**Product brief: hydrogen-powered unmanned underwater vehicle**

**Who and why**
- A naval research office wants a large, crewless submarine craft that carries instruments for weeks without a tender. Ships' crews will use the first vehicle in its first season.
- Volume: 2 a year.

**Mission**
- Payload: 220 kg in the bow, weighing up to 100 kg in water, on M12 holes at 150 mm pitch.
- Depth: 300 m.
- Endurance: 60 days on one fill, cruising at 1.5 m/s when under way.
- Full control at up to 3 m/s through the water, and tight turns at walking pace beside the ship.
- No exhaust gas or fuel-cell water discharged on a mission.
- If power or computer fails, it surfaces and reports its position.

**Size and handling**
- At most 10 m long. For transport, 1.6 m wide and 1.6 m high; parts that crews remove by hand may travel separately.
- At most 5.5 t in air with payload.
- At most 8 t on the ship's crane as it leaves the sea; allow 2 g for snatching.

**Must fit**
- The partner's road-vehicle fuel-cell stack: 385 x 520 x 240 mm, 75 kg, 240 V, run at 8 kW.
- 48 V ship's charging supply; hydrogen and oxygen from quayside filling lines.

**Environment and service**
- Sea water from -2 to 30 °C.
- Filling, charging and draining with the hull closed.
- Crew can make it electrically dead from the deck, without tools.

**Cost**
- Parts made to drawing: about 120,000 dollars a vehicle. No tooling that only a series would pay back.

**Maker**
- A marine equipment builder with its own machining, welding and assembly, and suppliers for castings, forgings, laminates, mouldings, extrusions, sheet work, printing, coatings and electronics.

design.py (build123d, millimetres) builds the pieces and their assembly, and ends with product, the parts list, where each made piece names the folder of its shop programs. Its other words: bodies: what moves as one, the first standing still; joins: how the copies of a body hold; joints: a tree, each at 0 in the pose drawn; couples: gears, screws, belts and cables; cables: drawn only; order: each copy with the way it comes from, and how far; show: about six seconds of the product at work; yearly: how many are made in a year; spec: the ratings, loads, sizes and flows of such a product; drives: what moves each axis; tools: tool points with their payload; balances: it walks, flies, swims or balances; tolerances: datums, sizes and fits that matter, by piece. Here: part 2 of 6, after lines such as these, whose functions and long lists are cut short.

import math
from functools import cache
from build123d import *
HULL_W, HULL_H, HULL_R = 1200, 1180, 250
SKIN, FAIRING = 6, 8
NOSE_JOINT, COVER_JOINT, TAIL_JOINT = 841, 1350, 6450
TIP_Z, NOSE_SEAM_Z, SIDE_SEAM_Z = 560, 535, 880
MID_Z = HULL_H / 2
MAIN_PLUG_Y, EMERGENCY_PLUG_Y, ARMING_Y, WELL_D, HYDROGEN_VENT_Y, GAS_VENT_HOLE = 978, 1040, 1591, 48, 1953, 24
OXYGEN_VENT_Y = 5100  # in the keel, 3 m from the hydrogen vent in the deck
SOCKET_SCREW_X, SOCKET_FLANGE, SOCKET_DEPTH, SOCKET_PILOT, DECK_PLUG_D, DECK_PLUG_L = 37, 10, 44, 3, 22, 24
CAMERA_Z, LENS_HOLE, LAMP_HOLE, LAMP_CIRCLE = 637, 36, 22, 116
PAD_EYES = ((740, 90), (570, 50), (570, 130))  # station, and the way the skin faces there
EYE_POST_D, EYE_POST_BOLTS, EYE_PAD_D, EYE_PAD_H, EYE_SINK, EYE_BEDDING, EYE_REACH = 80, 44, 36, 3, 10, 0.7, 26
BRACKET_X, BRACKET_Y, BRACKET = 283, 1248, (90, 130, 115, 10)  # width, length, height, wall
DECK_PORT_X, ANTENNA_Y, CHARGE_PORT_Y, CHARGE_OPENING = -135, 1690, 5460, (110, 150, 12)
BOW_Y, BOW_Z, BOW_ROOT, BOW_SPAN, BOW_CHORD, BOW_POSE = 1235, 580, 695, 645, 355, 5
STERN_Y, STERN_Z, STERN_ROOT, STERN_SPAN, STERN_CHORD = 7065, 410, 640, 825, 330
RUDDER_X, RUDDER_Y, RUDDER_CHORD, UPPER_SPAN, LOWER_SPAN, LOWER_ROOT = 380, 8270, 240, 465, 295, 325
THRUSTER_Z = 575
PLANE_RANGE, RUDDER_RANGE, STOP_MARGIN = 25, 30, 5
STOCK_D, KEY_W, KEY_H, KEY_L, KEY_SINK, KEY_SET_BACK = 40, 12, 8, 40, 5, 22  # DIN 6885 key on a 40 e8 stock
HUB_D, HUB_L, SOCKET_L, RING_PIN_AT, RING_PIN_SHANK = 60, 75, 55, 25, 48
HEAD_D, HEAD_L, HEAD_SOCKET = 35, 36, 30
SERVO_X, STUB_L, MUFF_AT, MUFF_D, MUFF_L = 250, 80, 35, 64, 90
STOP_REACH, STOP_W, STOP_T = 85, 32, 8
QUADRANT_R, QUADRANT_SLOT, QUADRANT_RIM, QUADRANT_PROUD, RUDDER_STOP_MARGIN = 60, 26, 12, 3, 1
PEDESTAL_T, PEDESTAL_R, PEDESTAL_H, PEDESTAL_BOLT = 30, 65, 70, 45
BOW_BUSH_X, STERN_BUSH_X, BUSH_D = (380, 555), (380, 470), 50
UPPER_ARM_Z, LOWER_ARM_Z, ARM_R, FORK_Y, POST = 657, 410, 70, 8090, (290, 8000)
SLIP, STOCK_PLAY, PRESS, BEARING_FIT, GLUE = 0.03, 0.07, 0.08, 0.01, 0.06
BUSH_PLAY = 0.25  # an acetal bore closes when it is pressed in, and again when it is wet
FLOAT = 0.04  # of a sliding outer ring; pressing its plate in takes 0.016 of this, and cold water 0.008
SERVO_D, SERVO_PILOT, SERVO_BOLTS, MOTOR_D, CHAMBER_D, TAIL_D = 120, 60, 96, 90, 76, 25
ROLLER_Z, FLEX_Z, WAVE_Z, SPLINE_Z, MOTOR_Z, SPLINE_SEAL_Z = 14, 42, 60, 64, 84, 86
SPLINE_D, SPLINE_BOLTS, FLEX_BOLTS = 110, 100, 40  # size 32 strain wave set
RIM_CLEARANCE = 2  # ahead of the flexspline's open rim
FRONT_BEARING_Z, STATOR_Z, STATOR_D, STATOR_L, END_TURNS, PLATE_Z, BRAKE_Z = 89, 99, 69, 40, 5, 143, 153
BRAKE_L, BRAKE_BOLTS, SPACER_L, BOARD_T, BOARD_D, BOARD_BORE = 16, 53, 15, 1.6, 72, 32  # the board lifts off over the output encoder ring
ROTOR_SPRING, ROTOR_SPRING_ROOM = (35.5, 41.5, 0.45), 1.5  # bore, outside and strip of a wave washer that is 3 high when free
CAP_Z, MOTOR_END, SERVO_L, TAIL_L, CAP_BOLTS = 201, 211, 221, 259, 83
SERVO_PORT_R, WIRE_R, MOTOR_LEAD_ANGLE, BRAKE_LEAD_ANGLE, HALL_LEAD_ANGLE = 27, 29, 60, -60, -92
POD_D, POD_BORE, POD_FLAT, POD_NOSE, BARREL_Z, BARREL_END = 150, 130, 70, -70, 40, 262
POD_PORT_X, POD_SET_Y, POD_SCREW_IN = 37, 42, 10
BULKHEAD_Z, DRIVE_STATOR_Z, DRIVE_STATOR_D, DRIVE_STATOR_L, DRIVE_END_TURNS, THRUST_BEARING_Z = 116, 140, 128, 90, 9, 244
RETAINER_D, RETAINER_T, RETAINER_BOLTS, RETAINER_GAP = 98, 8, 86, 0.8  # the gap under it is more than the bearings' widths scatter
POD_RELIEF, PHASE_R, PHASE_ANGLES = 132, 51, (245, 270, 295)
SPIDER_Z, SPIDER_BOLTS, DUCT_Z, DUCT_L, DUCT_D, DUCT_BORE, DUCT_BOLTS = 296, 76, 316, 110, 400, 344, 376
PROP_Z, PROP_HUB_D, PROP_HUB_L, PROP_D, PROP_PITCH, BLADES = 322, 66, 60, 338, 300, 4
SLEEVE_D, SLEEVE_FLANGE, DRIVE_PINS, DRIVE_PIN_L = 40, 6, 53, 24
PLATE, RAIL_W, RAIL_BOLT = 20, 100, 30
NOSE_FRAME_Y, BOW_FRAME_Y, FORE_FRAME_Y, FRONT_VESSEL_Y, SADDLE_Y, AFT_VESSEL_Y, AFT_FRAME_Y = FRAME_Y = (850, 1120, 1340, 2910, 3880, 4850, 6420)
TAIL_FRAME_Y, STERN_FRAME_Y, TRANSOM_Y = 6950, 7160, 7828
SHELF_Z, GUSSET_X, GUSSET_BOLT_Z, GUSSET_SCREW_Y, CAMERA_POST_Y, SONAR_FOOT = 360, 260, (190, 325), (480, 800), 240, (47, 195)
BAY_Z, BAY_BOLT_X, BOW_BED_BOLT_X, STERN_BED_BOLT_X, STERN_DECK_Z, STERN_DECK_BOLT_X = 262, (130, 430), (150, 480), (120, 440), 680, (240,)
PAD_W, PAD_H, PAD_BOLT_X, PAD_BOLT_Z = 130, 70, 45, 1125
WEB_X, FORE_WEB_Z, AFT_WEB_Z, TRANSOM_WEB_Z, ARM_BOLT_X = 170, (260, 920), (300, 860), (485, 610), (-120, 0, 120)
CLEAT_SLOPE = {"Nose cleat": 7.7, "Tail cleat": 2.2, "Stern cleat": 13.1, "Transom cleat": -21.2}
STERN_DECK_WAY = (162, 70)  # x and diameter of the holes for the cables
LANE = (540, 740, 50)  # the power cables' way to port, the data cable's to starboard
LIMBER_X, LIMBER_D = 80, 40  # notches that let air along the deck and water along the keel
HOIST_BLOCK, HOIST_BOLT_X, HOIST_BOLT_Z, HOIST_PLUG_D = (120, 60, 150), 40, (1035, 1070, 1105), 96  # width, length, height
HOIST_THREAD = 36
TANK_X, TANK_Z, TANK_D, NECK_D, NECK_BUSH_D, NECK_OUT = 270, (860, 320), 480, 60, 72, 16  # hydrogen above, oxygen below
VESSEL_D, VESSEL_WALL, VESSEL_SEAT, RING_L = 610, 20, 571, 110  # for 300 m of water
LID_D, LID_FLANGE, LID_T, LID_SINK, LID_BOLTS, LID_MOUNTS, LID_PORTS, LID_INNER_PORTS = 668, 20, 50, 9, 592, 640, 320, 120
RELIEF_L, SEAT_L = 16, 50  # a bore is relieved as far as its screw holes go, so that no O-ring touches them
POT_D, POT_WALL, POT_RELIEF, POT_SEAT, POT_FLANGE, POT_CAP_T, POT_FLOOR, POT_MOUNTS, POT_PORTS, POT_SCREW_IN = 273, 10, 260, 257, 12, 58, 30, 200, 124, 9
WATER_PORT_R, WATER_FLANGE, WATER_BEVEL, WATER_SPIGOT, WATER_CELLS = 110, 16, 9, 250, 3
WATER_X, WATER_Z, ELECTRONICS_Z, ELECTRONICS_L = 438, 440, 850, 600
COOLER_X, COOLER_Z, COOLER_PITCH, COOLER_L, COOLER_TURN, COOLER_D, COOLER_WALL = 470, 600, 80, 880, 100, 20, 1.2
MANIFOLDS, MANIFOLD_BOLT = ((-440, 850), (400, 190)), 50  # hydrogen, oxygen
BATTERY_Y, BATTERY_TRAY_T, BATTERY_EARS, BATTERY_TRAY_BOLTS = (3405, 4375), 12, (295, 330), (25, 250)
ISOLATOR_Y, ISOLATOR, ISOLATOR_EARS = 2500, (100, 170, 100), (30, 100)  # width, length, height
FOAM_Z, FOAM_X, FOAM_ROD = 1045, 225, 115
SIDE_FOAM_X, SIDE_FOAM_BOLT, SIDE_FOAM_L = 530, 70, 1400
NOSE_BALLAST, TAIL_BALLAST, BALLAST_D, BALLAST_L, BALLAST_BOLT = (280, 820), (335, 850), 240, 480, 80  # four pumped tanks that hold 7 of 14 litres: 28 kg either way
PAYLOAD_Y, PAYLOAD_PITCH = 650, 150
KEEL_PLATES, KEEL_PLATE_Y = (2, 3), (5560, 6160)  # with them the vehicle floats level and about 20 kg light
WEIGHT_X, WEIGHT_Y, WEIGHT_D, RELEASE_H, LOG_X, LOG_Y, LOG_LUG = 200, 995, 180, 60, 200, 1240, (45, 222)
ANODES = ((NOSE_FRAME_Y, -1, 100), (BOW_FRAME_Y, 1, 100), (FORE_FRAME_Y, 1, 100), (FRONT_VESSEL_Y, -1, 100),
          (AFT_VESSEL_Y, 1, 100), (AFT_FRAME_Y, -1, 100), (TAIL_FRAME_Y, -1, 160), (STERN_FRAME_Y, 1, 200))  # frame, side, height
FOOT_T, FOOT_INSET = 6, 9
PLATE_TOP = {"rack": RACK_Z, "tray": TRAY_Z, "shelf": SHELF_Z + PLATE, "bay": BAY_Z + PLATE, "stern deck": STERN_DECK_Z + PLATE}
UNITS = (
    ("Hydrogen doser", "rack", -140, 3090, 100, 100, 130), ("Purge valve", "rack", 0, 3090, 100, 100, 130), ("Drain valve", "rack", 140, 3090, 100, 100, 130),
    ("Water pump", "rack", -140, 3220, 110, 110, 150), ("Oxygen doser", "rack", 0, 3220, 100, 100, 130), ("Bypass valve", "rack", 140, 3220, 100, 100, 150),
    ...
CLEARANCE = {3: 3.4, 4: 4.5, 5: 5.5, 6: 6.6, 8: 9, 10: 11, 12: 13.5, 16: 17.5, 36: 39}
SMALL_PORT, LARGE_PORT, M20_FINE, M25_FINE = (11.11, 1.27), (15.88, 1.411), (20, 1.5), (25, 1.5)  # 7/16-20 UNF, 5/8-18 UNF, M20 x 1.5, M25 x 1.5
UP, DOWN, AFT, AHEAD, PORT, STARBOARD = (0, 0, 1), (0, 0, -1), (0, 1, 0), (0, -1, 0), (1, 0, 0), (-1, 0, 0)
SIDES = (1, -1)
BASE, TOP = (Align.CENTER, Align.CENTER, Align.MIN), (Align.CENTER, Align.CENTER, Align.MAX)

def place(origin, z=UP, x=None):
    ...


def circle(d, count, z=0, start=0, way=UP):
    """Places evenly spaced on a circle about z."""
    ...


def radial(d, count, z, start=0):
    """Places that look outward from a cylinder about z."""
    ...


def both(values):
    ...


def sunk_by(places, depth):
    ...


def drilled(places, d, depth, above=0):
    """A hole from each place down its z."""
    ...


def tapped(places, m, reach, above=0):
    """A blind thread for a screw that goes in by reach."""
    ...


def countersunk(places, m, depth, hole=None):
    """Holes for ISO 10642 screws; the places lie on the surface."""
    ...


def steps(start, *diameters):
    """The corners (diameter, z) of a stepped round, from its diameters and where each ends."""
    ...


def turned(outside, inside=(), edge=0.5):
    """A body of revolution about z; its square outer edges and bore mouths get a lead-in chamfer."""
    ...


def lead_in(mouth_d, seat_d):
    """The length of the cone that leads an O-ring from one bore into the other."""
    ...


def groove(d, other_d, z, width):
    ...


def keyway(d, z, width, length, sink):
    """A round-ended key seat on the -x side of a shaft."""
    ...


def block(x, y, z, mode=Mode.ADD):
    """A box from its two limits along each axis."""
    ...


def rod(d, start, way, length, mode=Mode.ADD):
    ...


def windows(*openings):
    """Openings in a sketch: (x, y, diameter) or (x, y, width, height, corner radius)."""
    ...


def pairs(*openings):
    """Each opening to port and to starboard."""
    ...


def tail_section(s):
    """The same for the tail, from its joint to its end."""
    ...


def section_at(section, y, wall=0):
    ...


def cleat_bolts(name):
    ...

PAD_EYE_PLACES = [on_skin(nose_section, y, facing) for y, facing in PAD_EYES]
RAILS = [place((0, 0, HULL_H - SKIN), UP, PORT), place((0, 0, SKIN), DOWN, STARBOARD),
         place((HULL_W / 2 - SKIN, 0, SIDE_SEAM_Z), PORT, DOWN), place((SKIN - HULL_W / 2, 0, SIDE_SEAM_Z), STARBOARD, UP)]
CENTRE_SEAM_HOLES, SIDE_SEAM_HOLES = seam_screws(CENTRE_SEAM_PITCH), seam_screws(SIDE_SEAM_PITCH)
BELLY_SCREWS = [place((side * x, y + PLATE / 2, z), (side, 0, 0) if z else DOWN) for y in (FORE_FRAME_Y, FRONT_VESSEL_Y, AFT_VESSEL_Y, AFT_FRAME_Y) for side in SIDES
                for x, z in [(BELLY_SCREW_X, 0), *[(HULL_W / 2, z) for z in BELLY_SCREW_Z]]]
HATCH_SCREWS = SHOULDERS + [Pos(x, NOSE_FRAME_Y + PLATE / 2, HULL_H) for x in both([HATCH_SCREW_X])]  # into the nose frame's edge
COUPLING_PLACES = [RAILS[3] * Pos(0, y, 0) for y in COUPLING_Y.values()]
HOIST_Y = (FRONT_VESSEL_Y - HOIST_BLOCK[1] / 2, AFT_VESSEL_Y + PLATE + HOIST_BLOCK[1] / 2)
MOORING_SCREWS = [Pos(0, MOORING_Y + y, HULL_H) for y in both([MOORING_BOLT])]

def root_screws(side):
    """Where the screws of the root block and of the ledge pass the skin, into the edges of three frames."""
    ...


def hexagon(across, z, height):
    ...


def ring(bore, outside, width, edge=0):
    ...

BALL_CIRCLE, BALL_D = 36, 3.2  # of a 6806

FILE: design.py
def rotor_bearing_outer():
    """The balls run in its groove, and carry the wave washer's load from ring to ring."""
    with BuildPart() as part:
        add(ring(BALL_CIRCLE + 1, 42, 7, 0.3))
        with Locations((0, 0, 3.5)):
            Torus(BALL_CIRCLE / 2, BALL_D / 2 + 0.1, mode=Mode.SUBTRACT)
    return part.part


def o_ring(bore, cord):
    with BuildPart() as part:
        Torus((bore + cord) / 2, cord / 2)
    return part.part


def circlip(bore, outside, width, lug=0):
    """lug: how far the two lugs of a bore ring reach in from its rim."""
    with BuildPart() as part:
        turned(steps(0, (outside, width)), steps(0, (bore, width)), 0)
        if lug:
            block((outside / 2 - lug, outside / 2 - 2), both([9]), (0, width))
        block((0, outside), (-3, 3), (0, width), Mode.SUBTRACT)
    return part.part


def lip_seal(shaft, outside, width):
    with BuildPart() as part:
        turned(steps(0, (outside, width)), [(shaft + 2, 0), (shaft, width - 2), (shaft + 2, width)], 0)
    return part.part


def key(width, height, length):
    """A DIN 6885 A key, lying on z = 0 along x."""
    with BuildPart() as part:
        with BuildSketch():
            SlotOverall(length, width)
        extrude(amount=height)
    return part.part


def port_fitting(thread, reach, across, height, nipple=(0, 0)):
    """A connector, penetrator or plug that is screwed into a port; its shoulder bears on z = 0."""
    with BuildPart() as part:
        rod(thread, (0, 0, 0), DOWN, reach)
        hexagon(across, 0, 6)
        rod(across - 1, (0, 0, 6), UP, height - 6)
        if nipple[0]:
            rod(nipple[0], (0, 0, height), UP, nipple[1])
    return part.part


SOCKET_H, SOCKET_BOSS, ELBOW = 8, (12, 10), (22, 0, 11)  # the last is the mouth of the right-angle plug


def make_servo_plug():
    """It is pushed onto the connector's boss, and its cable leaves sideways."""
    with BuildPart() as part:
        rod(17, (0, 0, 0), UP, ELBOW[2] + 7)
        rod(13, (0, 0, ELBOW[2]), PORT, ELBOW[0])
        rod(SOCKET_BOSS[0], (0, 0, 0), UP, SOCKET_BOSS[1], Mode.SUBTRACT)
    return part.part


OIL_BORE, OIL_MOUTH = 4, (16, 0, 12)  # low enough for a rudder's head pin to pass over it


def make_oil_elbow():
    """It joins a servo's oil to the compensator's hose."""
    with BuildPart() as part:
        rod(SMALL_PORT[0], (0, 0, 0), DOWN, 12)
        hexagon(16, 0, 6)
        rod(13, (0, 0, 6), UP, OIL_MOUTH[2])
        rod(8, OIL_MOUTH, STARBOARD, OIL_MOUTH[0])
        rod(OIL_BORE + 1, (0, 0, OIL_MOUTH[2] + 3), DOWN, 30, Mode.SUBTRACT)
        rod(OIL_BORE, OIL_MOUTH, STARBOARD, OIL_MOUTH[0], Mode.SUBTRACT)
    return part.part


def make_thruster_connector():
    """A way between its pins joins the thruster's oil to that of its cable and the junction box."""
    with BuildPart() as part:
        add(port_fitting(M20_FINE[0], 15, 27, 34))
        drilled([Location()], OIL_BORE, 15, 34)
    return part.part


def make_rotor_spring():
    """Three waves, drawn 0.1 into the bearing and the plate that they press on."""
    bore, outside, strip = ROTOR_SPRING
    rise = (ROTOR_SPRING_ROOM - strip) / 2 + 0.1
    with BuildPart() as wave:
        for turn in range(0, 121, 10):
            with BuildSketch(Plane.XZ.rotated((0, 0, turn))):
                with Locations(((bore + outside) / 4, ROTOR_SPRING_ROOM / 2 + rise * math.cos(math.radians(3 * turn)))):
                    Rectangle((outside - bore) / 2, strip)
        loft()
    with BuildPart() as part:
        with PolarLocations(0, 3):
            add(wave.part)
    return part.part


# ================================================================ Servo: six of them turn the planes and rudders
SPLINE_PLACES, FLEX_PLACES, MOUNT_PLACES = circle(SPLINE_BOLTS, 12, start=15), circle(FLEX_BOLTS, 8), circle(SERVO_BOLTS, 4, start=45, way=DOWN)
BRAKE_PLACES, CAP_PLACES = circle(BRAKE_BOLTS, 3), circle(CAP_BOLTS, 4, start=45)
WAVE_SCREWS = radial(40, 4, 4)[:2]  # a quarter turn apart on the wave generator's hub
MOTOR_LEAD, BRAKE_LEAD, HALL_LEAD = (Rot(0, 0, turn) * Pos(WIRE_R, 0, 0) for turn in (MOTOR_LEAD_ANGLE, BRAKE_LEAD_ANGLE, HALL_LEAD_ANGLE))
CABLE_PORT, BLEED_PORT, OIL_PORT = (Rot(0, 0, turn) * Pos(SERVO_PORT_R, 0, SERVO_L) for turn in (180, 0, 270))


def raised(places, z):
    return [Pos(0, 0, z) * at for at in places]


def make_gear_housing():
    with BuildPart() as part:
        turned(steps(-3, (SERVO_PILOT - SLIP, 0), (SERVO_D, MOTOR_Z + 8)),
               steps(-3, (55, 4), (53, ROLLER_Z), (65, 30), (84, SPLINE_Z), (SPLINE_D + SLIP, MOTOR_Z + 8)))  # the shaft's circlip goes in through the 53 bore
        groove(SPLINE_D - 1, SPLINE_D + 2.3, SPLINE_SEAL_Z, 2.1)  # its O-ring keeps the sea from the steel spline
        groove(64, 68, ROLLER_Z + 10, 2.65)  # DIN 472, 65
        tapped(raised(SPLINE_PLACES, SPLINE_Z), 5, 10)
        tapped(MOUNT_PLACES, 8, 15)
    return part.part


def servo_shaft(end):
    turned(steps(-STUB_L, (STOCK_D - STOCK_PLAY, ROLLER_Z - 1), (40 + BEARING_FIT, ROLLER_Z + 10), (47, ROLLER_Z + 12), (50, ROLLER_Z + 14), (52, FLEX_Z), (26 - SLIP, FLEX_Z + 4), (TAIL_D - SLIP / 2, end)))
    groove(37.5, 41, ROLLER_Z - 1.85, 1.85)  # DIN 471, 40
    keyway(STOCK_D, KEY_SET_BACK - STUB_L, KEY_W, KEY_L, KEY_SINK)
    tapped(raised(FLEX_PLACES, FLEX_Z), 8, 11)


def make_output_shaft():
    """On a rudder servo its tail comes out of the cap and carries the upper rudder."""
    with BuildPart() as part:
        servo_shaft(TAIL_L)
        rod(6, (0, -TAIL_D, TAIL_L - HEAD_SOCKET / 2), AFT, 2 * TAIL_D, Mode.SUBTRACT)
    return part.part


def make_plane_shaft():
    """On a plane servo it ends in the tail bearing."""
    with BuildPart() as part:
        servo_shaft(CAP_Z + 9)
    return part.part


def make_flexspline():
    with BuildPart() as part:
        turned([(52, 0), (52, 3), (81, 3), (81, 42)], steps(0, (26, 5), (80, 42)), 0)
        drilled(raised(FLEX_PLACES, 5), CLEARANCE[8], 5)
    return part.part


def make_circular_spline():
    with BuildPart() as part:
        turned(steps(0, (SPLINE_D, 20)), steps(0, (82, 20)))
        drilled(raised(SPLINE_PLACES, 20), CLEARANCE[5], 20)
    return part.part


def make_wave_generator():
    with BuildPart() as part:
        turned(steps(0, (40, 8), (79.6, 21)), steps(0, (30, 21)))
        drilled(WAVE_SCREWS, 4, 7)
    return part.part


def make_motor_housing():
    with BuildPart() as part:
        turned(steps(MOTOR_Z, (SPLINE_D, MOTOR_Z + 10), (MOTOR_D, MOTOR_END)),
               steps(MOTOR_Z, (86, MOTOR_Z + RIM_CLEARANCE), (38, FRONT_BEARING_Z), (42 + SLIP, FRONT_BEARING_Z + 7), (STATOR_D - 4, STATOR_Z + END_TURNS), (STATOR_D + GLUE, PLATE_Z),
                     (CHAMBER_D, BRAKE_Z + 1), (CHAMBER_D + 0.2, MOTOR_END)))
        groove(75, 79, BRAKE_Z, 2.65)  # DIN 472, 76
        drilled(raised(SPLINE_PLACES, MOTOR_Z + 10), CLEARANCE[5], 10)
        tapped(raised(CAP_PLACES, MOTOR_END), 4, 6)
    return part.part


def wound_stator(bore, outside, length, turns):
    """A lamination stack between its end turns; the stack's rim lands on the housing's shoulder, and the turns stay 1.5 clear of metal."""
    with BuildPart() as part:
        turned(steps(0, (outside - 7, turns), (outside, length - turns), (outside - 7, length)), steps(0, (bore + 3, turns), (bore, length - turns), (bore + 3, length)), 0)
    return part.part


def make_rotor_shaft():
    with BuildPart() as part:
        turned(steps(WAVE_Z, (30 - SLIP, MOTOR_Z), (30 + BEARING_FIT, FRONT_BEARING_Z + 7), (34, STATOR_Z + 3), (32 - GLUE, PLATE_Z),
                     (30 + BEARING_FIT, BRAKE_Z), (30 - GLUE, BRAKE_Z + 8)), steps(WAVE_Z, (TAIL_D + 1, BRAKE_Z + 8)), 0.3)
    return part.part


def make_bearing_plate():
    """The rear bearing floats in it, under a wave washer; the front bearing locates the rotor."""
    with BuildPart() as part:
        turned(steps(PLATE_Z, (CHAMBER_D + PRESS, BRAKE_Z)), steps(PLATE_Z, (42 + FLOAT, PLATE_Z + 7 + ROTOR_SPRING_ROOM), (38, BRAKE_Z)))
        drilled(raised(BRAKE_PLACES, BRAKE_Z), 3, 10)
        drilled(raised([MOTOR_LEAD, HALL_LEAD], BRAKE_Z), 7, 10)
    return part.part


def make_brake_magnet():
    with BuildPart() as part:
        turned(steps(0, (62, BRAKE_L)), steps(0, (44, 7), (32, BRAKE_L)))
        drilled(raised(BRAKE_PLACES, BRAKE_L), CLEARANCE[3], BRAKE_L)
        drilled(raised([MOTOR_LEAD, HALL_LEAD], BRAKE_L), 8, BRAKE_L)
    return part.part


def make_servo_board():
    with BuildPart() as part:
        with BuildSketch():
            Circle(BOARD_D / 2)
            windows((0, 0, BOARD_BORE), *[(at.position.X, at.position.Y, 3.2) for at in BRAKE_PLACES])
        extrude(amount=BOARD_T)
    return part.part


def servo_cover(*bore):
    turned(steps(CAP_Z, (CHAMBER_D + 0.1, MOTOR_END), (MOTOR_D, SERVO_L)), steps(CAP_Z, (37 - BEARING_FIT, CAP_Z + 7), *bore))
    groove(72.3, 77, CAP_Z + 3, 3.4)
    drilled(raised(CAP_PLACES, SERVO_L), CLEARANCE[4], SERVO_L - MOTOR_END)
    drilled([CABLE_PORT, BLEED_PORT, OIL_PORT], SMALL_PORT[0], SERVO_L - CAP_Z)


def make_servo_cap():
    with BuildPart() as part:
        servo_cover((31, SERVO_L - 7), (35, SERVO_L))
    return part.part


def make_blind_cap():
    with BuildPart() as part:
        servo_cover((33, CAP_Z + 12), (0, SERVO_L))
    return part.part


# ================================================================ Plane mounts, in the servo's frame with x down
def pedestal(bore):
    with BuildSketch() as outline:
        Circle(PEDESTAL_R)
        Rectangle(PEDESTAL_H, 2 * PEDESTAL_R, align=(Align.MIN, Align.CENTER))
        windows((0, 0, bore))
    extrude(outline.sketch, amount=-PEDESTAL_T)
    with Locations(Pos(0, 0, -0.5), Pos(0, 0, 0.5 - PEDESTAL_T) * Rot(180, 0, 0)):
        Cone(bore / 2, bore / 2 + 0.5, 0.5, align=BASE, mode=Mode.SUBTRACT)
    tapped(PEDESTAL_FEET, 10, 15)


PEDESTAL_FEET = [place((PEDESTAL_H, y, -PEDESTAL_T / 2), PORT) for y in both([PEDESTAL_BOLT])]


def make_servo_pedestal():
    with BuildPart() as part:
        pedestal(SERVO_PILOT)
        drilled(raised(MOUNT_PLACES, -PEDESTAL_T), CLEARANCE[8], PEDESTAL_T)
    return part.part


def make_bush_pedestal():
    with BuildPart() as part:
        pedestal(BUSH_D)
    return part.part


def flanged_bush(bore, outside, length, flange_d, flange):
    with BuildPart() as part:
        turned(steps(-length, (outside, 0), (flange_d, flange)), steps(-length, (bore, flange)))
    return part.part


def make_stock_bush():
    with BuildPart() as part:
        add(flanged_bush(STOCK_D + BUSH_PLAY, BUSH_D + PRESS, PEDESTAL_T + 7, 60, 4))
        groove(47, BUSH_D + 1, -PEDESTAL_T - 2.15, 2.15)  # DIN 471, 50
    return part.part


def make_rudder_bush():
    """Its long flange ends just under the thruster, which keeps it in its seat."""
    return flanged_bush(STOCK_D + BUSH_PLAY, BUSH_D + PRESS, PLATE, 60, THRUSTER_Z - POD_FLAT - LOWER_ARM_Z - PLATE - 0.2)


MUFF_SCREW_Z = (STUB_L - MUFF_AT - KEY_SET_BACK, STUB_L - MUFF_AT + 1 + KEY_SET_BACK)


def make_muff():
    with BuildPart() as part:
        turned(steps(0, (MUFF_D, MUFF_L)), steps(0, (STOCK_D, MUFF_L)))
        block((0, -STOCK_D / 2 - 3.3), both([KEY_W / 2]), (0, MUFF_L), Mode.SUBTRACT)
        drilled([place((-MUFF_D / 2, 0, z), STARBOARD) for z in MUFF_SCREW_Z], 8, 12)
    return part.part


def make_stop_arm():
    """It is welded round the muff and swings in a slot of the bed."""
    with BuildPart() as part:
        with BuildSketch() as outline:
            Circle(MUFF_D / 2 + 10)
            SlotCenterPoint((STOP_REACH / 2, 0), (STOP_REACH, 0), STOP_W)
            fillet([v for v in outline.vertices() if 0 < v.X < STOP_REACH / 2 and abs(v.Y) > 1], 15)
            windows((0, 0, MUFF_D + 0.4))
        extrude(amount=STOP_T)
    return part.part


def stock(length, pin_way):
    with BuildPart() as part:
        turned(steps(0, (STOCK_D - STOCK_PLAY, length)), edge=1)
        keyway(STOCK_D, KEY_SET_BACK, KEY_W, KEY_L, KEY_SINK)
        drilled([place((0, 0, length - SOCKET_L + RING_PIN_AT), pin_way)], 12, STOCK_D, STOCK_D)
    return part.part


STOCK_AT = STUB_L + 1  # from the servo's face to the keyed end of a plane's stock
RUDDER_STOCK_TOP = THRUSTER_Z - POD_SET_Y + KEY_SET_BACK


def make_bow_stock():
    return stock(BOW_ROOT - HUB_L + SOCKET_L - SERVO_X - STOCK_AT, AFT)


def make_stern_stock():
    return stock(STERN_ROOT - HUB_L + SOCKET_L - SERVO_X - STOCK_AT, AFT)


def make_rudder_stock():
    return stock(RUDDER_STOCK_TOP - (LOWER_ROOT + HUB_L - SOCKET_L), PORT)


# ================================================================ Thruster: z aft, y up
POD_SCREWS = [at for z in (BARREL_Z + POD_SCREW_IN, BARREL_END - POD_SCREW_IN) for at in radial(POD_D, 4, z, 45)]
POD_SET_SCREWS = [place((0, y, -STOCK_D / 2 - 3 - 10), DOWN) for y in both([POD_SET_Y])]
DRIVER_FEET, ENCODER_FEET = [Pos(0, y, BARREL_Z + 2) for y in both([42])], [place((0, y, BULKHEAD_Z), DOWN) for y in both([34])]
SPIDER_PLACES, DUCT_PLACES = circle(SPIDER_BOLTS, 4, SPIDER_Z, 45), circle(DUCT_BOLTS, 4, DUCT_Z, way=DOWN)
RETAINER_PLACES, RETAINER_Z = circle(RETAINER_BOLTS, 4, way=DOWN), THRUST_BEARING_Z - RETAINER_T
POD_WALL, POD_CONE = (POD_D - POD_RELIEF) / 2, lead_in(POD_RELIEF, POD_BORE)
PHASE_WAYS = [Rot(0, 0, turn) * Pos(PHASE_R, 0, 0) for turn in PHASE_ANGLES]
HUB_Z, DRIVE_PIN_PLACES = PROP_Z + SLEEVE_FLANGE, circle(DRIVE_PINS, BLADES, PROP_Z)


def make_thruster_nose():
    """The rudder's shafts are keyed into it from above and below."""
    with BuildPart() as part:
        turned([(POD_D - 44, POD_NOSE), (POD_D, POD_NOSE + 30), (POD_D, BARREL_Z), *steps(BARREL_Z, (POD_RELIEF - 0.1, BARREL_Z + RELIEF_L - 1), (POD_BORE - 0.1, BARREL_Z + 32))],
               steps(POD_NOSE, (0, BARREL_Z + 2), (102, BARREL_Z + 32)))
        groove(125.4, 131, BARREL_Z + 21, 4)
        for side in SIDES:
            block(both([POD_D]), (side * POD_FLAT, side * POD_D), (POD_NOSE, BARREL_Z), Mode.SUBTRACT)
        rod(STOCK_D, (0, -POD_D, 0), AFT, 2 * POD_D, Mode.SUBTRACT)
        block(both([KEY_W / 2]), both([POD_D]), (0, -STOCK_D / 2 - 3.3), Mode.SUBTRACT)
        drilled(POD_SET_SCREWS, 8, 12)
        drilled(sunk_by(POD_SET_SCREWS, -4), 9, 4, 40)
        tapped(sunk_by(POD_SCREWS[:4], POD_WALL), 6, 7.3)
        tapped(DRIVER_FEET, 4, 8)
        for side in SIDES:
            drilled([place((side * POD_PORT_X, 0, POD_NOSE), DOWN)], M20_FINE[0], 18)
            drilled([place((side * POD_PORT_X, 0, POD_NOSE), DOWN)], M20_FINE[0] - M20_FINE[1], BARREL_Z + 2 - POD_NOSE)
    return part.part


def make_thruster_barrel():
    with BuildPart() as part:
        turned(steps(BARREL_Z, (POD_D, BARREL_END)),
               [*steps(BARREL_Z, (POD_RELIEF, BARREL_Z + RELIEF_L)),
                *steps(BARREL_Z + RELIEF_L + POD_CONE, (POD_BORE, BULKHEAD_Z - 1), (POD_BORE - 1, DRIVE_STATOR_Z - 6), (DRIVE_STATOR_D - 4, DRIVE_STATOR_Z + DRIVE_END_TURNS),
                       (DRIVE_STATOR_D + GLUE, DRIVE_STATOR_Z + DRIVE_STATOR_L), (POD_BORE, BARREL_END - RELIEF_L - POD_CONE)), *steps(BARREL_END - RELIEF_L, (POD_RELIEF, BARREL_END))])
        groove(128, 134, BULKHEAD_Z - 2.65, 2.65)  # for a spiral retaining ring
        countersunk(POD_SCREWS, 6, POD_WALL + 1)
    return part.part


def make_thruster_bulkhead():
    """It carries the encoder, and the front bearing's outer ring floats in it"""
    with BuildPart() as part:
        turned(steps(BULKHEAD_Z, (POD_BORE - 1 + PRESS, DRIVE_STATOR_Z - 6)), steps(BULKHEAD_Z, (44, BULKHEAD_Z + 2), (52 + FLOAT, DRIVE_STATOR_Z - 6)))
        drilled(raised(PHASE_WAYS, DRIVE_STATOR_Z - 6), 12, 18)
        tapped(ENCODER_FEET, 4, 8)
    return part.part


def make_thruster_cone():
    with BuildPart() as part:
        turned([*steps(BARREL_END - 30, (POD_BORE - 0.1, BARREL_END - RELIEF_L + 1), (POD_RELIEF - 0.1, BARREL_END), (POD_D, BARREL_END + 6)), (96, SPIDER_Z), *steps(SPIDER_Z, (56, DUCT_Z))],
               steps(BARREL_END - 30, (RETAINER_D + 0.3, THRUST_BEARING_Z + RETAINER_GAP), (62, THRUST_BEARING_Z + 32), (54, THRUST_BEARING_Z + 38), (32, DUCT_Z - 18), (45, DUCT_Z)))
        groove(125.4, 131, BARREL_END - 25, 4)
        tapped(raised(RETAINER_PLACES, THRUST_BEARING_Z + RETAINER_GAP), 4, 8)
        tapped(sunk_by(POD_SCREWS[4:], POD_WALL), 6, 7.3)
        tapped(SPIDER_PLACES, 6, 10)
    return part.part


def make_bearing_retainer():
    """It clamps the outer rings of the thrust bearings, which stand face to face, and so preloads the pair"""
    with BuildPart() as part:
        turned(steps(RETAINER_Z, (RETAINER_D, THRUST_BEARING_Z)), steps(RETAINER_Z, (54, THRUST_BEARING_Z)))
        drilled(raised(RETAINER_PLACES, RETAINER_Z), CLEARANCE[4], RETAINER_T)
    return part.part


def make_propeller_shaft():
    """Its end is the standard 25 mm seat with an 8 mm key and an M16 nut"""
    seat_end = PROP_Z + PROP_HUB_L - 1  # short of the sleeve's end, so that the nut clamps the sleeve
    with BuildPart() as part:
        turned(steps(BULKHEAD_Z - 10, (25 - GLUE, BULKHEAD_Z + 1), (25 + BEARING_FIT, DRIVE_STATOR_Z - 6), (32, DRIVE_STATOR_Z + 3), (40 - GLUE, DRIVE_STATOR_Z + DRIVE_STATOR_L - 7), (46, DRIVE_STATOR_Z + DRIVE_STATOR_L - 2),
                     (38, THRUST_BEARING_Z), (30 + BEARING_FIT, THRUST_BEARING_Z + 33), (30 - SLIP, PROP_Z), (25 - SLIP, seat_end), (16, seat_end + 30)))
        groove(28.6, 31, THRUST_BEARING_Z + 32, 1.6)  # DIN 471, 30
        groove(13, 17, seat_end, 3)
        keyway(25, PROP_Z + PROP_HUB_L / 2, 8, 45, 4)
    return part.part


def make_thruster_driver():
    with BuildPart() as part:
        Box(52, 70, 26, align=BASE)
        Box(20, 94, 4, align=BASE)
        drilled([Pos(0, at.position.Y, 4) for at in DRIVER_FEET], CLEARANCE[4], 4)
    return part.part


def make_encoder_head():
    with BuildPart() as part:
        Box(14, 80, 4, align=TOP)
        Cylinder(26, 12, align=TOP)
        rod(38, (0, 0, 0), DOWN, 12, Mode.SUBTRACT)
        drilled([Pos(0, at.position.Y, 0) for at in ENCODER_FEET], CLEARANCE[4], 4)
    return part.part


def make_spider():
    """Four arms that hold the duct."""
    with BuildPart() as part:
        with BuildSketch(Plane.XY.offset(SPIDER_Z)) as outline:
            Circle(53)
            with PolarLocations(0, 2, angular_range=180):
                Rectangle(DUCT_BOLTS, 18)
            with PolarLocations(DUCT_BOLTS / 2, 4):
                Circle(12)
            fillet([v for v in outline.vertices() if 40 < Vector(v).length < 60 and 5 < min(abs(v.X), abs(v.Y))], 12)
            windows((0, 0, 56.4))
        extrude(amount=DUCT_Z - SPIDER_Z)
        drilled(raised(SPIDER_PLACES, PLATE), CLEARANCE[6], PLATE)
        drilled(raised(DUCT_PLACES, -PLATE), CLEARANCE[6], PLATE)
    return part.part


def make_duct():
    """An accelerating nozzle: a rounded inlet, a parallel throat and a coned back."""
    with BuildPart() as part:
        with BuildSketch(Plane.XZ) as section:
            Polygon((DUCT_BORE / 2, DUCT_Z), (DUCT_D / 2, DUCT_Z), (DUCT_D / 2, DUCT_Z + 25), (DUCT_BORE / 2 + 9, DUCT_Z + DUCT_L), (DUCT_BORE / 2, DUCT_Z + DUCT_L), align=None)
            fillet(section.vertices().sort_by_distance((DUCT_BORE / 2, DUCT_Z, 0))[0], 10)
            fillet(section.vertices().sort_by_distance((DUCT_D / 2, DUCT_Z, 0))[0], 6)
        revolve(axis=Axis.Z)
        tapped(DUCT_PLACES, 6, 15)
    return part.part


BLADE_EDGE = 1.6
BLADE_ROWS = ((22, 44, 24), (52, 64, 20), (82, 82, 15), (112, 92, 11), (142, 86, 8), (172, 58, 5))  # radius, chord, thickness


def propeller(hand):
    """Its hub is bonded onto the steel sleeve and driven by the sleeve's four pins"""
    length = PROP_HUB_L - SLEEVE_FLANGE
    with BuildPart() as blade:
        for r, chord, thickness in BLADE_ROWS:
            pitch = Rot(0, 0, hand * math.degrees(math.atan2(PROP_PITCH, 2 * math.pi * r)))
            with BuildSketch(Plane.YZ.offset(r).location * Pos(0, HUB_Z + length / 2) * pitch):
                with BuildLine():
                    for side in SIDES:
                        ThreePointArc((-side * chord / 2, side * BLADE_EDGE / 2), (0, side * thickness / 2), (side * chord / 2, side * BLADE_EDGE / 2))
                        Line((side * chord / 2, side * BLADE_EDGE / 2), (side * chord / 2, -side * BLADE_EDGE / 2))
                make_face()
        loft()
        rod(PROP_D, (0, 0, HUB_Z), UP, length, Mode.INTERSECT)
    with BuildPart() as part:
        rod(PROP_HUB_D, (0, 0, HUB_Z), UP, length)
        with PolarLocations(0, BLADES, 45):
            add(blade.part)
        rod(SLEEVE_D + 0.3, (0, 0, HUB_Z), UP, length, Mode.SUBTRACT)
        drilled(DRIVE_PIN_PLACES, 6.3, 0, DRIVE_PIN_L + 1)
    return part.part


def make_propeller_sleeve():
    """It takes the key and the nut's clamp in metal"""
    with BuildPart() as part:
        turned(steps(PROP_Z, (PROP_HUB_D, HUB_Z), (SLEEVE_D, PROP_Z + PROP_HUB_L)), steps(PROP_Z, (25, PROP_Z + PROP_HUB_L)))
        block((0, -25 / 2 - 3.3), both([4]), (PROP_Z, PROP_Z + PROP_HUB_L), Mode.SUBTRACT)
        drilled(DRIVE_PIN_PLACES, 6, 0, SLEEVE_FLANGE)
    return part.part


def make_port_propeller():
    return propeller(-1)


def make_starboard_propeller():
    return propeller(1)


def arm(bore):
    """A forked plate behind the transom that carries both rudder axes."""
    root = TRANSOM_Y + PLATE
    half = [(190, root), (RUDDER_X + ARM_R, FORK_Y - 40), (RUDDER_X + ARM_R, RUDDER_Y + ARM_R), (RUDDER_X - ARM_R, RUDDER_Y + ARM_R), (RUDDER_X - ARM_R, FORK_Y + 40)]
    with BuildSketch() as outline:
        Polygon(*half, *[(-x, y) for x, y in half[::-1]], align=None)
        fillet([v for v in outline.vertices() if v.Y > root + 1], ARM_R - 5)
        windows((0, root + 140, 400, 140, 50), *pairs((RUDDER_X, RUDDER_Y, bore)))
    extrude(outline.sketch, amount=PLATE)
    drilled([Pos(x, POST[1], PLATE) for x in both(POST[:1])], CLEARANCE[10], PLATE)
    tapped([place((x, root, PLATE / 2), AHEAD) for x in ARM_BOLT_X], 10, 20)


def make_upper_arm():
    with BuildPart() as part:
        arm(SERVO_PILOT + 0.3)
        countersunk([Pos(x, RUDDER_Y, 0) * at for x in both([RUDDER_X]) for at in MOUNT_PLACES], 8, PLATE)
    return part.part


STOP_SCREWS = [place((x, RUDDER_Y - QUADRANT_R, 0), DOWN) for x in both([RUDDER_X])]


def make_lower_arm():
    with BuildPart() as part:
        arm(BUSH_D)
        drilled(STOP_SCREWS, 16, PLATE)
    return part.part


def make_arm_post():
    length = UPPER_ARM_Z - LOWER_ARM_Z - PLATE
    with BuildPart() as part:
        Cylinder(20, length, align=BASE)
        tapped([Pos(0, 0, length), Rot(180, 0, 0)], 10, 20)
    return part.part


# ================================================================ Frame
def on_frame(y, way, spots):
    """Places (x, z) on the front or the aft face of the frame at y."""
    return [place((x, y + PLATE * (way == AFT), z), way, PORT) for x, z in spots]


def across_bay(front, aft, spots):
    """The bolts of a plate that stands between two frames."""
    return on_frame(front, AHEAD, spots) + on_frame(aft, AFT, spots)


def grid(xs, zs):
    return [(x, z) for x in xs for z in zs]


def about(x, z, d, count, start=0):
    return [(x + at.position.X, z + at.position.Y) for at in circle(d, count, start=start)]


def seen_from(origin, places):
    return [origin.inverse() * at for at in places]


BOW_BED_Z, STERN_BED_Z = BOW_Z - PEDESTAL_H - PLATE, STERN_Z - PEDESTAL_H - PLATE

GUSSET_BOLTS = on_frame(NOSE_FRAME_Y, AFT, grid(both([GUSSET_X]), GUSSET_BOLT_Z))
BAY_BOLTS = across_bay(NOSE_FRAME_Y, BOW_FRAME_Y, grid(both(BAY_BOLT_X), [BAY_Z + PLATE / 2]))
BOW_BED_BOLTS = across_bay(BOW_FRAME_Y, FORE_FRAME_Y, grid(both(BOW_BED_BOLT_X), [BOW_BED_Z + PLATE / 2]))
PAD_BOLTS = across_bay(BOW_FRAME_Y, FORE_FRAME_Y, grid(both([BRACKET_X - PAD_BOLT_X, BRACKET_X + PAD_BOLT_X]), [PAD_BOLT_Z]))
FORE_WEB_BOLTS = across_bay(AFT_FRAME_Y, TAIL_FRAME_Y, grid(both([WEB_X]), FORE_WEB_Z))
STERN_BED_BOLTS = across_bay(TAIL_FRAME_Y, STERN_FRAME_Y, grid(both(STERN_BED_BOLT_X), [STERN_BED_Z + PLATE / 2]))
STERN_DECK_BOLTS = across_bay(TAIL_FRAME_Y, STERN_FRAME_Y, grid(both(STERN_DECK_BOLT_X), [STERN_DECK_Z + PLATE / 2]))
AFT_WEB_BOLTS = on_frame(STERN_FRAME_Y, AHEAD, grid(both([WEB_X]), AFT_WEB_Z)) + on_frame(TRANSOM_Y, AFT, grid(both([WEB_X]), TRANSOM_WEB_Z))
ARM_BOLTS = on_frame(TRANSOM_Y, AHEAD, grid(ARM_BOLT_X, [UPPER_ARM_Z + PLATE / 2, LOWER_ARM_Z + PLATE / 2]))
BALLAST_SPOTS = ((NOSE_FRAME_Y, pairs(NOSE_BALLAST)), (TAIL_FRAME_Y, pairs(TAIL_BALLAST)))
BALLAST_BOLTS = [at for y, spots in BALLAST_SPOTS for at in on_frame(y, AFT, [(x + dx, z) for x, z in spots for dx in both([BALLAST_BOLT])])]
SIDE_FOAM_BOLTS = on_frame(FORE_FRAME_Y, AHEAD, grid(both([SIDE_FOAM_X]), [MID_Z + dz for dz in both([SIDE_FOAM_BOLT])]))
EYE_SEATS = sunk_by(PAD_EYE_PLACES, FAIRING + EYE_BEDDING)
EYE_POSTS = [place((seat.position.X, NOSE_FRAME_Y, seat.position.Z), AHEAD, Vector(PORT).rotate(Axis.Y, -facing)) * Pos(EYE_SINK - EYE_POST_D / 2, 0, 0) for seat, (_, facing) in zip(EYE_SEATS, PAD_EYES)]
EYE_POST_TAPS = circle(EYE_POST_BOLTS, 4, 0, 45, DOWN)
EYE_BOLTS = sunk_by([post * at for post in EYE_POSTS for at in EYE_POST_TAPS], -PLATE)
FRAME_BOLTS = GUSSET_BOLTS + BAY_BOLTS + BOW_BED_BOLTS + FORE_WEB_BOLTS + STERN_BED_BOLTS + STERN_DECK_BOLTS + AFT_WEB_BOLTS + ARM_BOLTS + BALLAST_BOLTS + SIDE_FOAM_BOLTS + EYE_BOLTS
ELECTRONICS_BOLTS = on_frame(BOW_FRAME_Y, AFT, about(0, ELECTRONICS_Z, POT_MOUNTS, 4, 45))
WATER_BOLT_SPOTS = [spot for x in both([WATER_X]) for spot in about(x, WATER_Z, POT_MOUNTS, 4, 45)]
FRONT_WATER_BOLTS, AFT_WATER_BOLTS = on_frame(FRONT_VESSEL_Y, AHEAD, WATER_BOLT_SPOTS), on_frame(AFT_VESSEL_Y, AFT, WATER_BOLT_SPOTS)
VESSEL_TAPS = across_bay(FRONT_VESSEL_Y, AFT_VESSEL_Y, about(0, MID_Z, LID_MOUNTS, 8, 22.5))
HOIST_TAPS = across_bay(FRONT_VESSEL_Y, AFT_VESSEL_Y, grid(both([HOIST_BOLT_X]), HOIST_BOLT_Z))
ANODE_PLACES = [at for y, side, z in ANODES for at in on_frame(y, (0, side, 0), [(0, z)])]
LOG_BOLTS = on_frame(BOW_FRAME_Y, AFT, [(LOG_X + dx, LOG_LUG[1]) for dx in both(LOG_LUG[:1])])
MANIFOLD_BOLTS = on_frame(SADDLE_Y, AHEAD, [(x + dx, z) for x, z in MANIFOLDS for dx in both([MANIFOLD_BOLT])])
CLEAT_BOLTS = [at for name in CLEAT_SLOPE for at in cleat_bolts(name)]
RAIL_FRAME_HOLES = [Pos(x, y + PLATE / 2, 0) for y in FRAME_Y for x in both([RAIL_BOLT])]
SHELF_SCREWS = [Pos(x, y, SHELF_Z + PLATE) for x in both([GUSSET_X]) for y in GUSSET_SCREW_Y]
CAMERA_POST_SCREWS = [place((x, CAMERA_POST_Y + PLATE / 2, SHELF_Z), DOWN) for x in both([40])]
SONAR_SCREWS = [Pos(x, SONAR_FOOT[1], SHELF_Z + PLATE) for x in both(SONAR_FOOT[:1])]
CAMERA_SCREWS = on_frame(CAMERA_POST_Y, AFT, grid(both([22]), [CAMERA_Z]))
RELEASE_SCREWS = [Pos(x, WEIGHT_Y + dy, BAY_Z + PLATE) for x in both([WEIGHT_X]) for dy in both([40])]
TANK_SPOTS = grid(both([TANK_X]), TANK_Z)
FOAM_ROD_SPOTS = grid(both([FOAM_X - FOAM_ROD, FOAM_X + FOAM_ROD]), [FOAM_Z])
COOLER_SPOTS = grid([COOLER_X], [COOLER_Z, COOLER_Z + 3 * COOLER_PITCH])


def frame(y, openings, section=None):
    """A plate across the hull, from its front face at y = 0. Main frames are notched for the four rails, and for air and water to pass."""
    def mine(places):
        return seen_from(Pos(0, y, 0), [at for at in places if abs(at.position.Y - y - PLATE / 2) < PLATE / 2 + 0.1])
    _, half, top, bottom, r = section or (y, HULL_W / 2 - SKIN, HULL_H - SKIN, SKIN, HULL_R - SKIN)
    with BuildSketch(Plane.XZ) as outline:
        with Locations((0, (top + bottom) / 2)):
            RectangleRounded(2 * half, top - bottom, r)
        if not section:
            with Locations((0, top), (0, bottom)):
                Rectangle(RAIL_W + 1, 2 * PLATE, mode=Mode.SUBTRACT)
            with Locations(*grid(both([half]), [SIDE_SEAM_Z])):
                Rectangle(2 * PLATE, RAIL_W + 1, mode=Mode.SUBTRACT)
            windows(*pairs((LIMBER_X, top, LIMBER_D), (LIMBER_X, bottom, LIMBER_D)))
        windows(*openings)
    extrude(outline.sketch, amount=PLATE, dir=AFT)
    for places, d in ((FRAME_BOLTS + ELECTRONICS_BOLTS + FRONT_WATER_BOLTS + AFT_WATER_BOLTS, CLEARANCE[10]), (PAD_BOLTS, CLEARANCE[12]), (VESSEL_TAPS, 10), (HOIST_TAPS, 16),
                      (ANODE_PLACES + LOG_BOLTS + MANIFOLD_BOLTS + CLEAT_BOLTS, 8)):
        if mine(places):
            drilled(mine(places), d, PLATE)
    if not section:
        tapped(mine(sunk_by([rail * at for rail in RAILS for at in RAIL_FRAME_HOLES], PLATE)), 8, 15.3)
    if roots := mine(sunk_by(root_screws(1) + root_screws(-1) + HATCH_SCREWS + BELLY_SCREWS, SKIN)):
        tapped(roots, 6, 16, 0.5)


def tail_frame(y, openings):
    _, half, top, bottom, r = section_at(tail_section, y + PLATE, FAIRING + 1)
    frame(y, openings, (y, math.floor(half), math.floor(top), math.ceil(bottom), round(r)))


TANK_FRAME_WINDOWS = [(0, 770, 260, 420, 100), (0, 320, 260, 260, 100), *pairs((360, 620, 270, 130, 60), LANE, *[(TANK_X, z, NECK_BUSH_D) for z in TANK_Z])]


def make_nose_frame():
    with BuildPart() as part:
        frame(NOSE_FRAME_Y, [(0, ELECTRONICS_Z, POT_D + 4), (0, 490, 420, 340, 80), *pairs((400, 490, 200, 340, 80), (250, 1070, 220, 80, 39))])
    return part.part


def make_bow_frame():
    with BuildPart() as part:
        frame(BOW_FRAME_Y, [(0, ELECTRONICS_Z, 170), (0, 615, 860, 140, 60), (-260, 160, 240, 130, 50), *pairs((350, 880, 280, 300, 100), (260, 385, 380, 130, 50))])
    return part.part


def make_fore_frame():
    with BuildPart() as part:
        frame(FORE_FRAME_Y, TANK_FRAME_WINDOWS)
    return part.part


def make_aft_frame():
    with BuildPart() as part:
        frame(AFT_FRAME_Y, TANK_FRAME_WINDOWS)
    return part.part


def make_vessel_frame():
    with BuildPart() as part:
        frame(FRONT_VESSEL_Y, [(0, MID_Z, VESSEL_D + 1.5), *pairs(LANE, (WATER_X, WATER_Z, 50, 2 * WATER_PORT_R + 50, 24), (385, 720, 70), (400, 190, 70), (170, 930, 30), (180, 160, 180, 110, 50))])
        for spots, d in ((TANK_SPOTS, NECK_D + 0.5), (FOAM_ROD_SPOTS, CLEARANCE[12]), (COOLER_SPOTS, M20_FINE[0])):
            drilled(on_frame(0, AHEAD, spots), d, PLATE)
    return part.part


def make_saddle_frame():
    with BuildPart() as part:
        frame(SADDLE_Y, [(0, MID_Z, VESSEL_D + 6), (0, 150, 480, 130, 60), (-400, 190, 70), *[(x, z, 44) for x, z in MANIFOLDS],
                         *pairs(LANE, (WATER_X, WATER_Z, POT_D + 4), (410, 700, 130))])  # with room for the raw tubes' tolerance
        drilled(on_frame(0, AHEAD, FOAM_ROD_SPOTS), CLEARANCE[12], PLATE)
    return part.part


def make_tail_frame():
    with BuildPart() as part:
        tail_frame(TAIL_FRAME_Y, [(0, 880, 260, 280, 80), (0, 520, 900, 240, 100)])
    return part.part


def make_stern_frame():
    with BuildPart() as part:
        tail_frame(STERN_FRAME_Y, [(0, 940, 240, 110, 50), *pairs((310, 520, 200, 240, 80), (290, 830, 160, 180, 70))])
    return part.part


def make_transom():
    with BuildPart() as part:
        tail_frame(TRANSOM_Y, [(0, 548, 250, 150, 50), *pairs((95, 730, 44))])
    return part.part


def rail(skin_holes):
    """A flat bar under a seam; its outer face lies on z = 0."""
    block(both([RAIL_W / 2]), (NOSE_FRAME_Y, TAIL_JOINT - 3), (-PLATE, 0))
    drilled(skin_holes, 6, PLATE)
    countersunk(RAIL_FRAME_HOLES, 8, PLATE)


DECK_PLATE_SCREWS = [Pos(0, y + dy, 0) for y in (ANTENNA_Y, CHARGE_PORT_Y) for dy in both([35])]
WELLS, SOCKET_SCREWS = [Pos(0, y, 0) for y in (ARMING_Y, MAIN_PLUG_Y, EMERGENCY_PLUG_Y)], [Pos(x, 0, 0) for x in both([SOCKET_SCREW_X])]
GAS_VENTS = [Pos(0, y, 0) for y in (HYDROGEN_VENT_Y, OXYGEN_VENT_Y)]
TRAY_SCREWS = [Pos(x, y, 0) for x in both(BATTERY_TRAY_BOLTS[:1]) for y in both(BATTERY_TRAY_BOLTS[1:])]
ISOLATOR_SCREWS = [Pos(x, y, 0) for x in both(ISOLATOR_EARS[:1]) for y in both(ISOLATOR_EARS[1:])]


def make_side_rail():
    with BuildPart() as part:
        rail(SIDE_SEAM_HOLES)
    return part.part


def make_service_rail():
    """The starboard rail, which carries the couplings for gas and water."""
    with BuildPart() as part:
        rail(SIDE_SEAM_HOLES)
        drilled(seen_from(RAILS[3], COUPLING_PLACES), M20_FINE[0], PLATE)
    return part.part


def make_deck_rail():
    with BuildPart() as part:
        rail(CENTRE_SEAM_HOLES)
        drilled(DECK_PLATE_SCREWS, 8, PLATE)
        drilled(WELLS, WELL_D, PLATE)
        countersunk([well * at for well in WELLS for at in SOCKET_SCREWS], 6, PLATE)
        drilled(GAS_VENTS[:1], LARGE_PORT[0], PLATE)
        drilled([Pos(0, y, 0) for y in HOIST_Y], CLEARANCE[HOIST_THREAD], PLATE)
        drilled(seen_from(RAILS[0], sunk_by(MOORING_SCREWS, SKIN)), 10, PLATE)
    return part.part


def make_keel_rail():
    with BuildPart() as part:
        rail(CENTRE_SEAM_HOLES)
        drilled([Pos(0, y, 0) * at for y in BATTERY_Y for at in TRAY_SCREWS], 8, PLATE)
        drilled([Pos(0, y + dy, 0) for y in KEEL_PLATE_Y for dy in both([PAYLOAD_PITCH])], 12, PLATE)
        drilled(GAS_VENTS[1:], LARGE_PORT[0], PLATE)
        drilled([Pos(0, ISOLATOR_Y, 0) * at for at in ISOLATOR_SCREWS], 8, PLATE)
    return part.part


def foot_holes(width, length):
    return [Pos(side * (width / 2 - FOOT_INSET), side * (length / 2 - FOOT_INSET), 0) for side in SIDES]


def unit_screws(plate):
    """Where the units' screws enter that plate."""
    return [Pos(x, y, PLATE_TOP[on]) * at for _, on, x, y, width, length, _ in UNITS if on == plate for at in foot_holes(width, length)]


BAY_PLACE, SHELF_PLACE, STERN_DECK_PLACE = Pos(0, NOSE_FRAME_Y + PLATE, BAY_Z), Pos(0, NOSE_FRAME_Y, SHELF_Z), Pos(0, TAIL_FRAME_Y + PLATE, STERN_DECK_Z)
BOW_BED_PLACE, STERN_BED_PLACE = Pos(0, BOW_FRAME_Y + PLATE, BOW_BED_Z), Pos(0, TAIL_FRAME_Y + PLATE, STERN_BED_Z)


def bay_plate(origin, half, length, bolts):
    block(both([half]), (0, length), (0, PLATE))
    tapped(sunk_by(seen_from(origin, bolts), PLATE), 10, 20)


def make_bay_plate():
    with BuildPart() as part:
        bay_plate(BAY_PLACE, 480, BOW_FRAME_Y - NOSE_FRAME_Y - PLATE, BAY_BOLTS)
        drilled(seen_from(BAY_PLACE, unit_screws("bay")), 6, PLATE)
        drilled(seen_from(BAY_PLACE, RELEASE_SCREWS), CLEARANCE[8], PLATE)
        drilled(seen_from(BAY_PLACE, [Pos(x, WEIGHT_Y, BAY_Z + PLATE) for x in both([WEIGHT_X])]), 30, PLATE)
    return part.part


def make_stern_deck():
    with BuildPart() as part:
        bay_plate(STERN_DECK_PLACE, 390, STERN_FRAME_Y - TAIL_FRAME_Y - PLATE, STERN_DECK_BOLTS)
        drilled(seen_from(STERN_DECK_PLACE, unit_screws("stern deck")), 6, PLATE)
        drilled([Pos(x, (STERN_FRAME_Y - TAIL_FRAME_Y - PLATE) / 2, PLATE) for x in both([STERN_DECK_WAY[0]])], STERN_DECK_WAY[1], PLATE)
    return part.part


def bed(origin, axis_y, length, bolts, bush_x):
    """It carries the drives of both planes; a slot under each muff stops the plane."""
    y, stop = axis_y - origin.position.Y, math.radians(PLANE_RANGE + STOP_MARGIN)
    bay_plate(origin, bush_x[1] + PEDESTAL_T, length, bolts)
    drilled([Pos(x, y + dy, PLATE) for x in both([x + PEDESTAL_T / 2 for x in (SERVO_X, *bush_x)]) for dy in both([PEDESTAL_BOLT])], CLEARANCE[10], PLATE)
    with BuildSketch() as slots:
        with Locations(*grid(both([SERVO_X + MUFF_AT + MUFF_L / 2]), [y])):
            RectangleRounded(2 * STOP_T, round(2 * STOP_REACH * math.sin(stop) + STOP_W), 3)
        with Locations((0, y)):
            RectangleRounded(380, 100, 45)
    extrude(slots.sketch, amount=PLATE, mode=Mode.SUBTRACT)


def make_bow_bed():
    with BuildPart() as part:
        bed(BOW_BED_PLACE, BOW_Y, FORE_FRAME_Y - BOW_FRAME_Y - PLATE, BOW_BED_BOLTS, BOW_BUSH_X)
    return part.part


def make_stern_bed():
    with BuildPart() as part:
        bed(STERN_BED_PLACE, STERN_Y, STERN_FRAME_Y - TAIL_FRAME_Y - PLATE, STERN_BED_BOLTS, STERN_BUSH_X)
    return part.part


def make_payload_shelf():
    with BuildPart() as part:
        with BuildSketch() as outline:
            half = [(400, 0), (400, -370), (110, -690)]
            Polygon(*half[::-1], *[(-x, y) for x, y in half], align=None)
            fillet([v for v in outline.vertices() if v.Y < -1], 50)
        extrude(amount=PLATE, dir=UP)
        drilled(seen_from(SHELF_PLACE, SHELF_SCREWS + CAMERA_POST_SCREWS), CLEARANCE[10], PLATE)
        drilled(seen_from(SHELF_PLACE, unit_screws("shelf")), 6, PLATE)
        drilled(seen_from(SHELF_PLACE, SONAR_SCREWS), 8, PLATE)
        with Locations((0, PAYLOAD_Y - NOSE_FRAME_Y, 0)):
            with GridLocations(PAYLOAD_PITCH, PAYLOAD_PITCH, 3, 3):
                Cylinder(CLEARANCE[12] / 2, PLATE, align=BASE, mode=Mode.SUBTRACT)  # for the payload's bolts
    return part.part


def web(corners, openings, origin, bolts):
    """An upright plate along the hull, about x = 0."""
    with BuildSketch(Plane.YZ) as outline:
        Polygon(*corners, align=None)
        windows(*openings)
    extrude(outline.sketch, amount=PLATE / 2, both=True)
    tapped(sunk_by([at for at in seen_from(origin, bolts) if abs(at.position.X) < 1], PLATE), 10, 20)


def make_gusset():
    with BuildPart() as part:
        web([(0, 160), (0, SHELF_Z), (-400, SHELF_Z), (-400, SHELF_Z - 45)], [(-150, 290, 80)], Pos(GUSSET_X, NOSE_FRAME_Y, 0), GUSSET_BOLTS + SHELF_SCREWS)
    return part.part
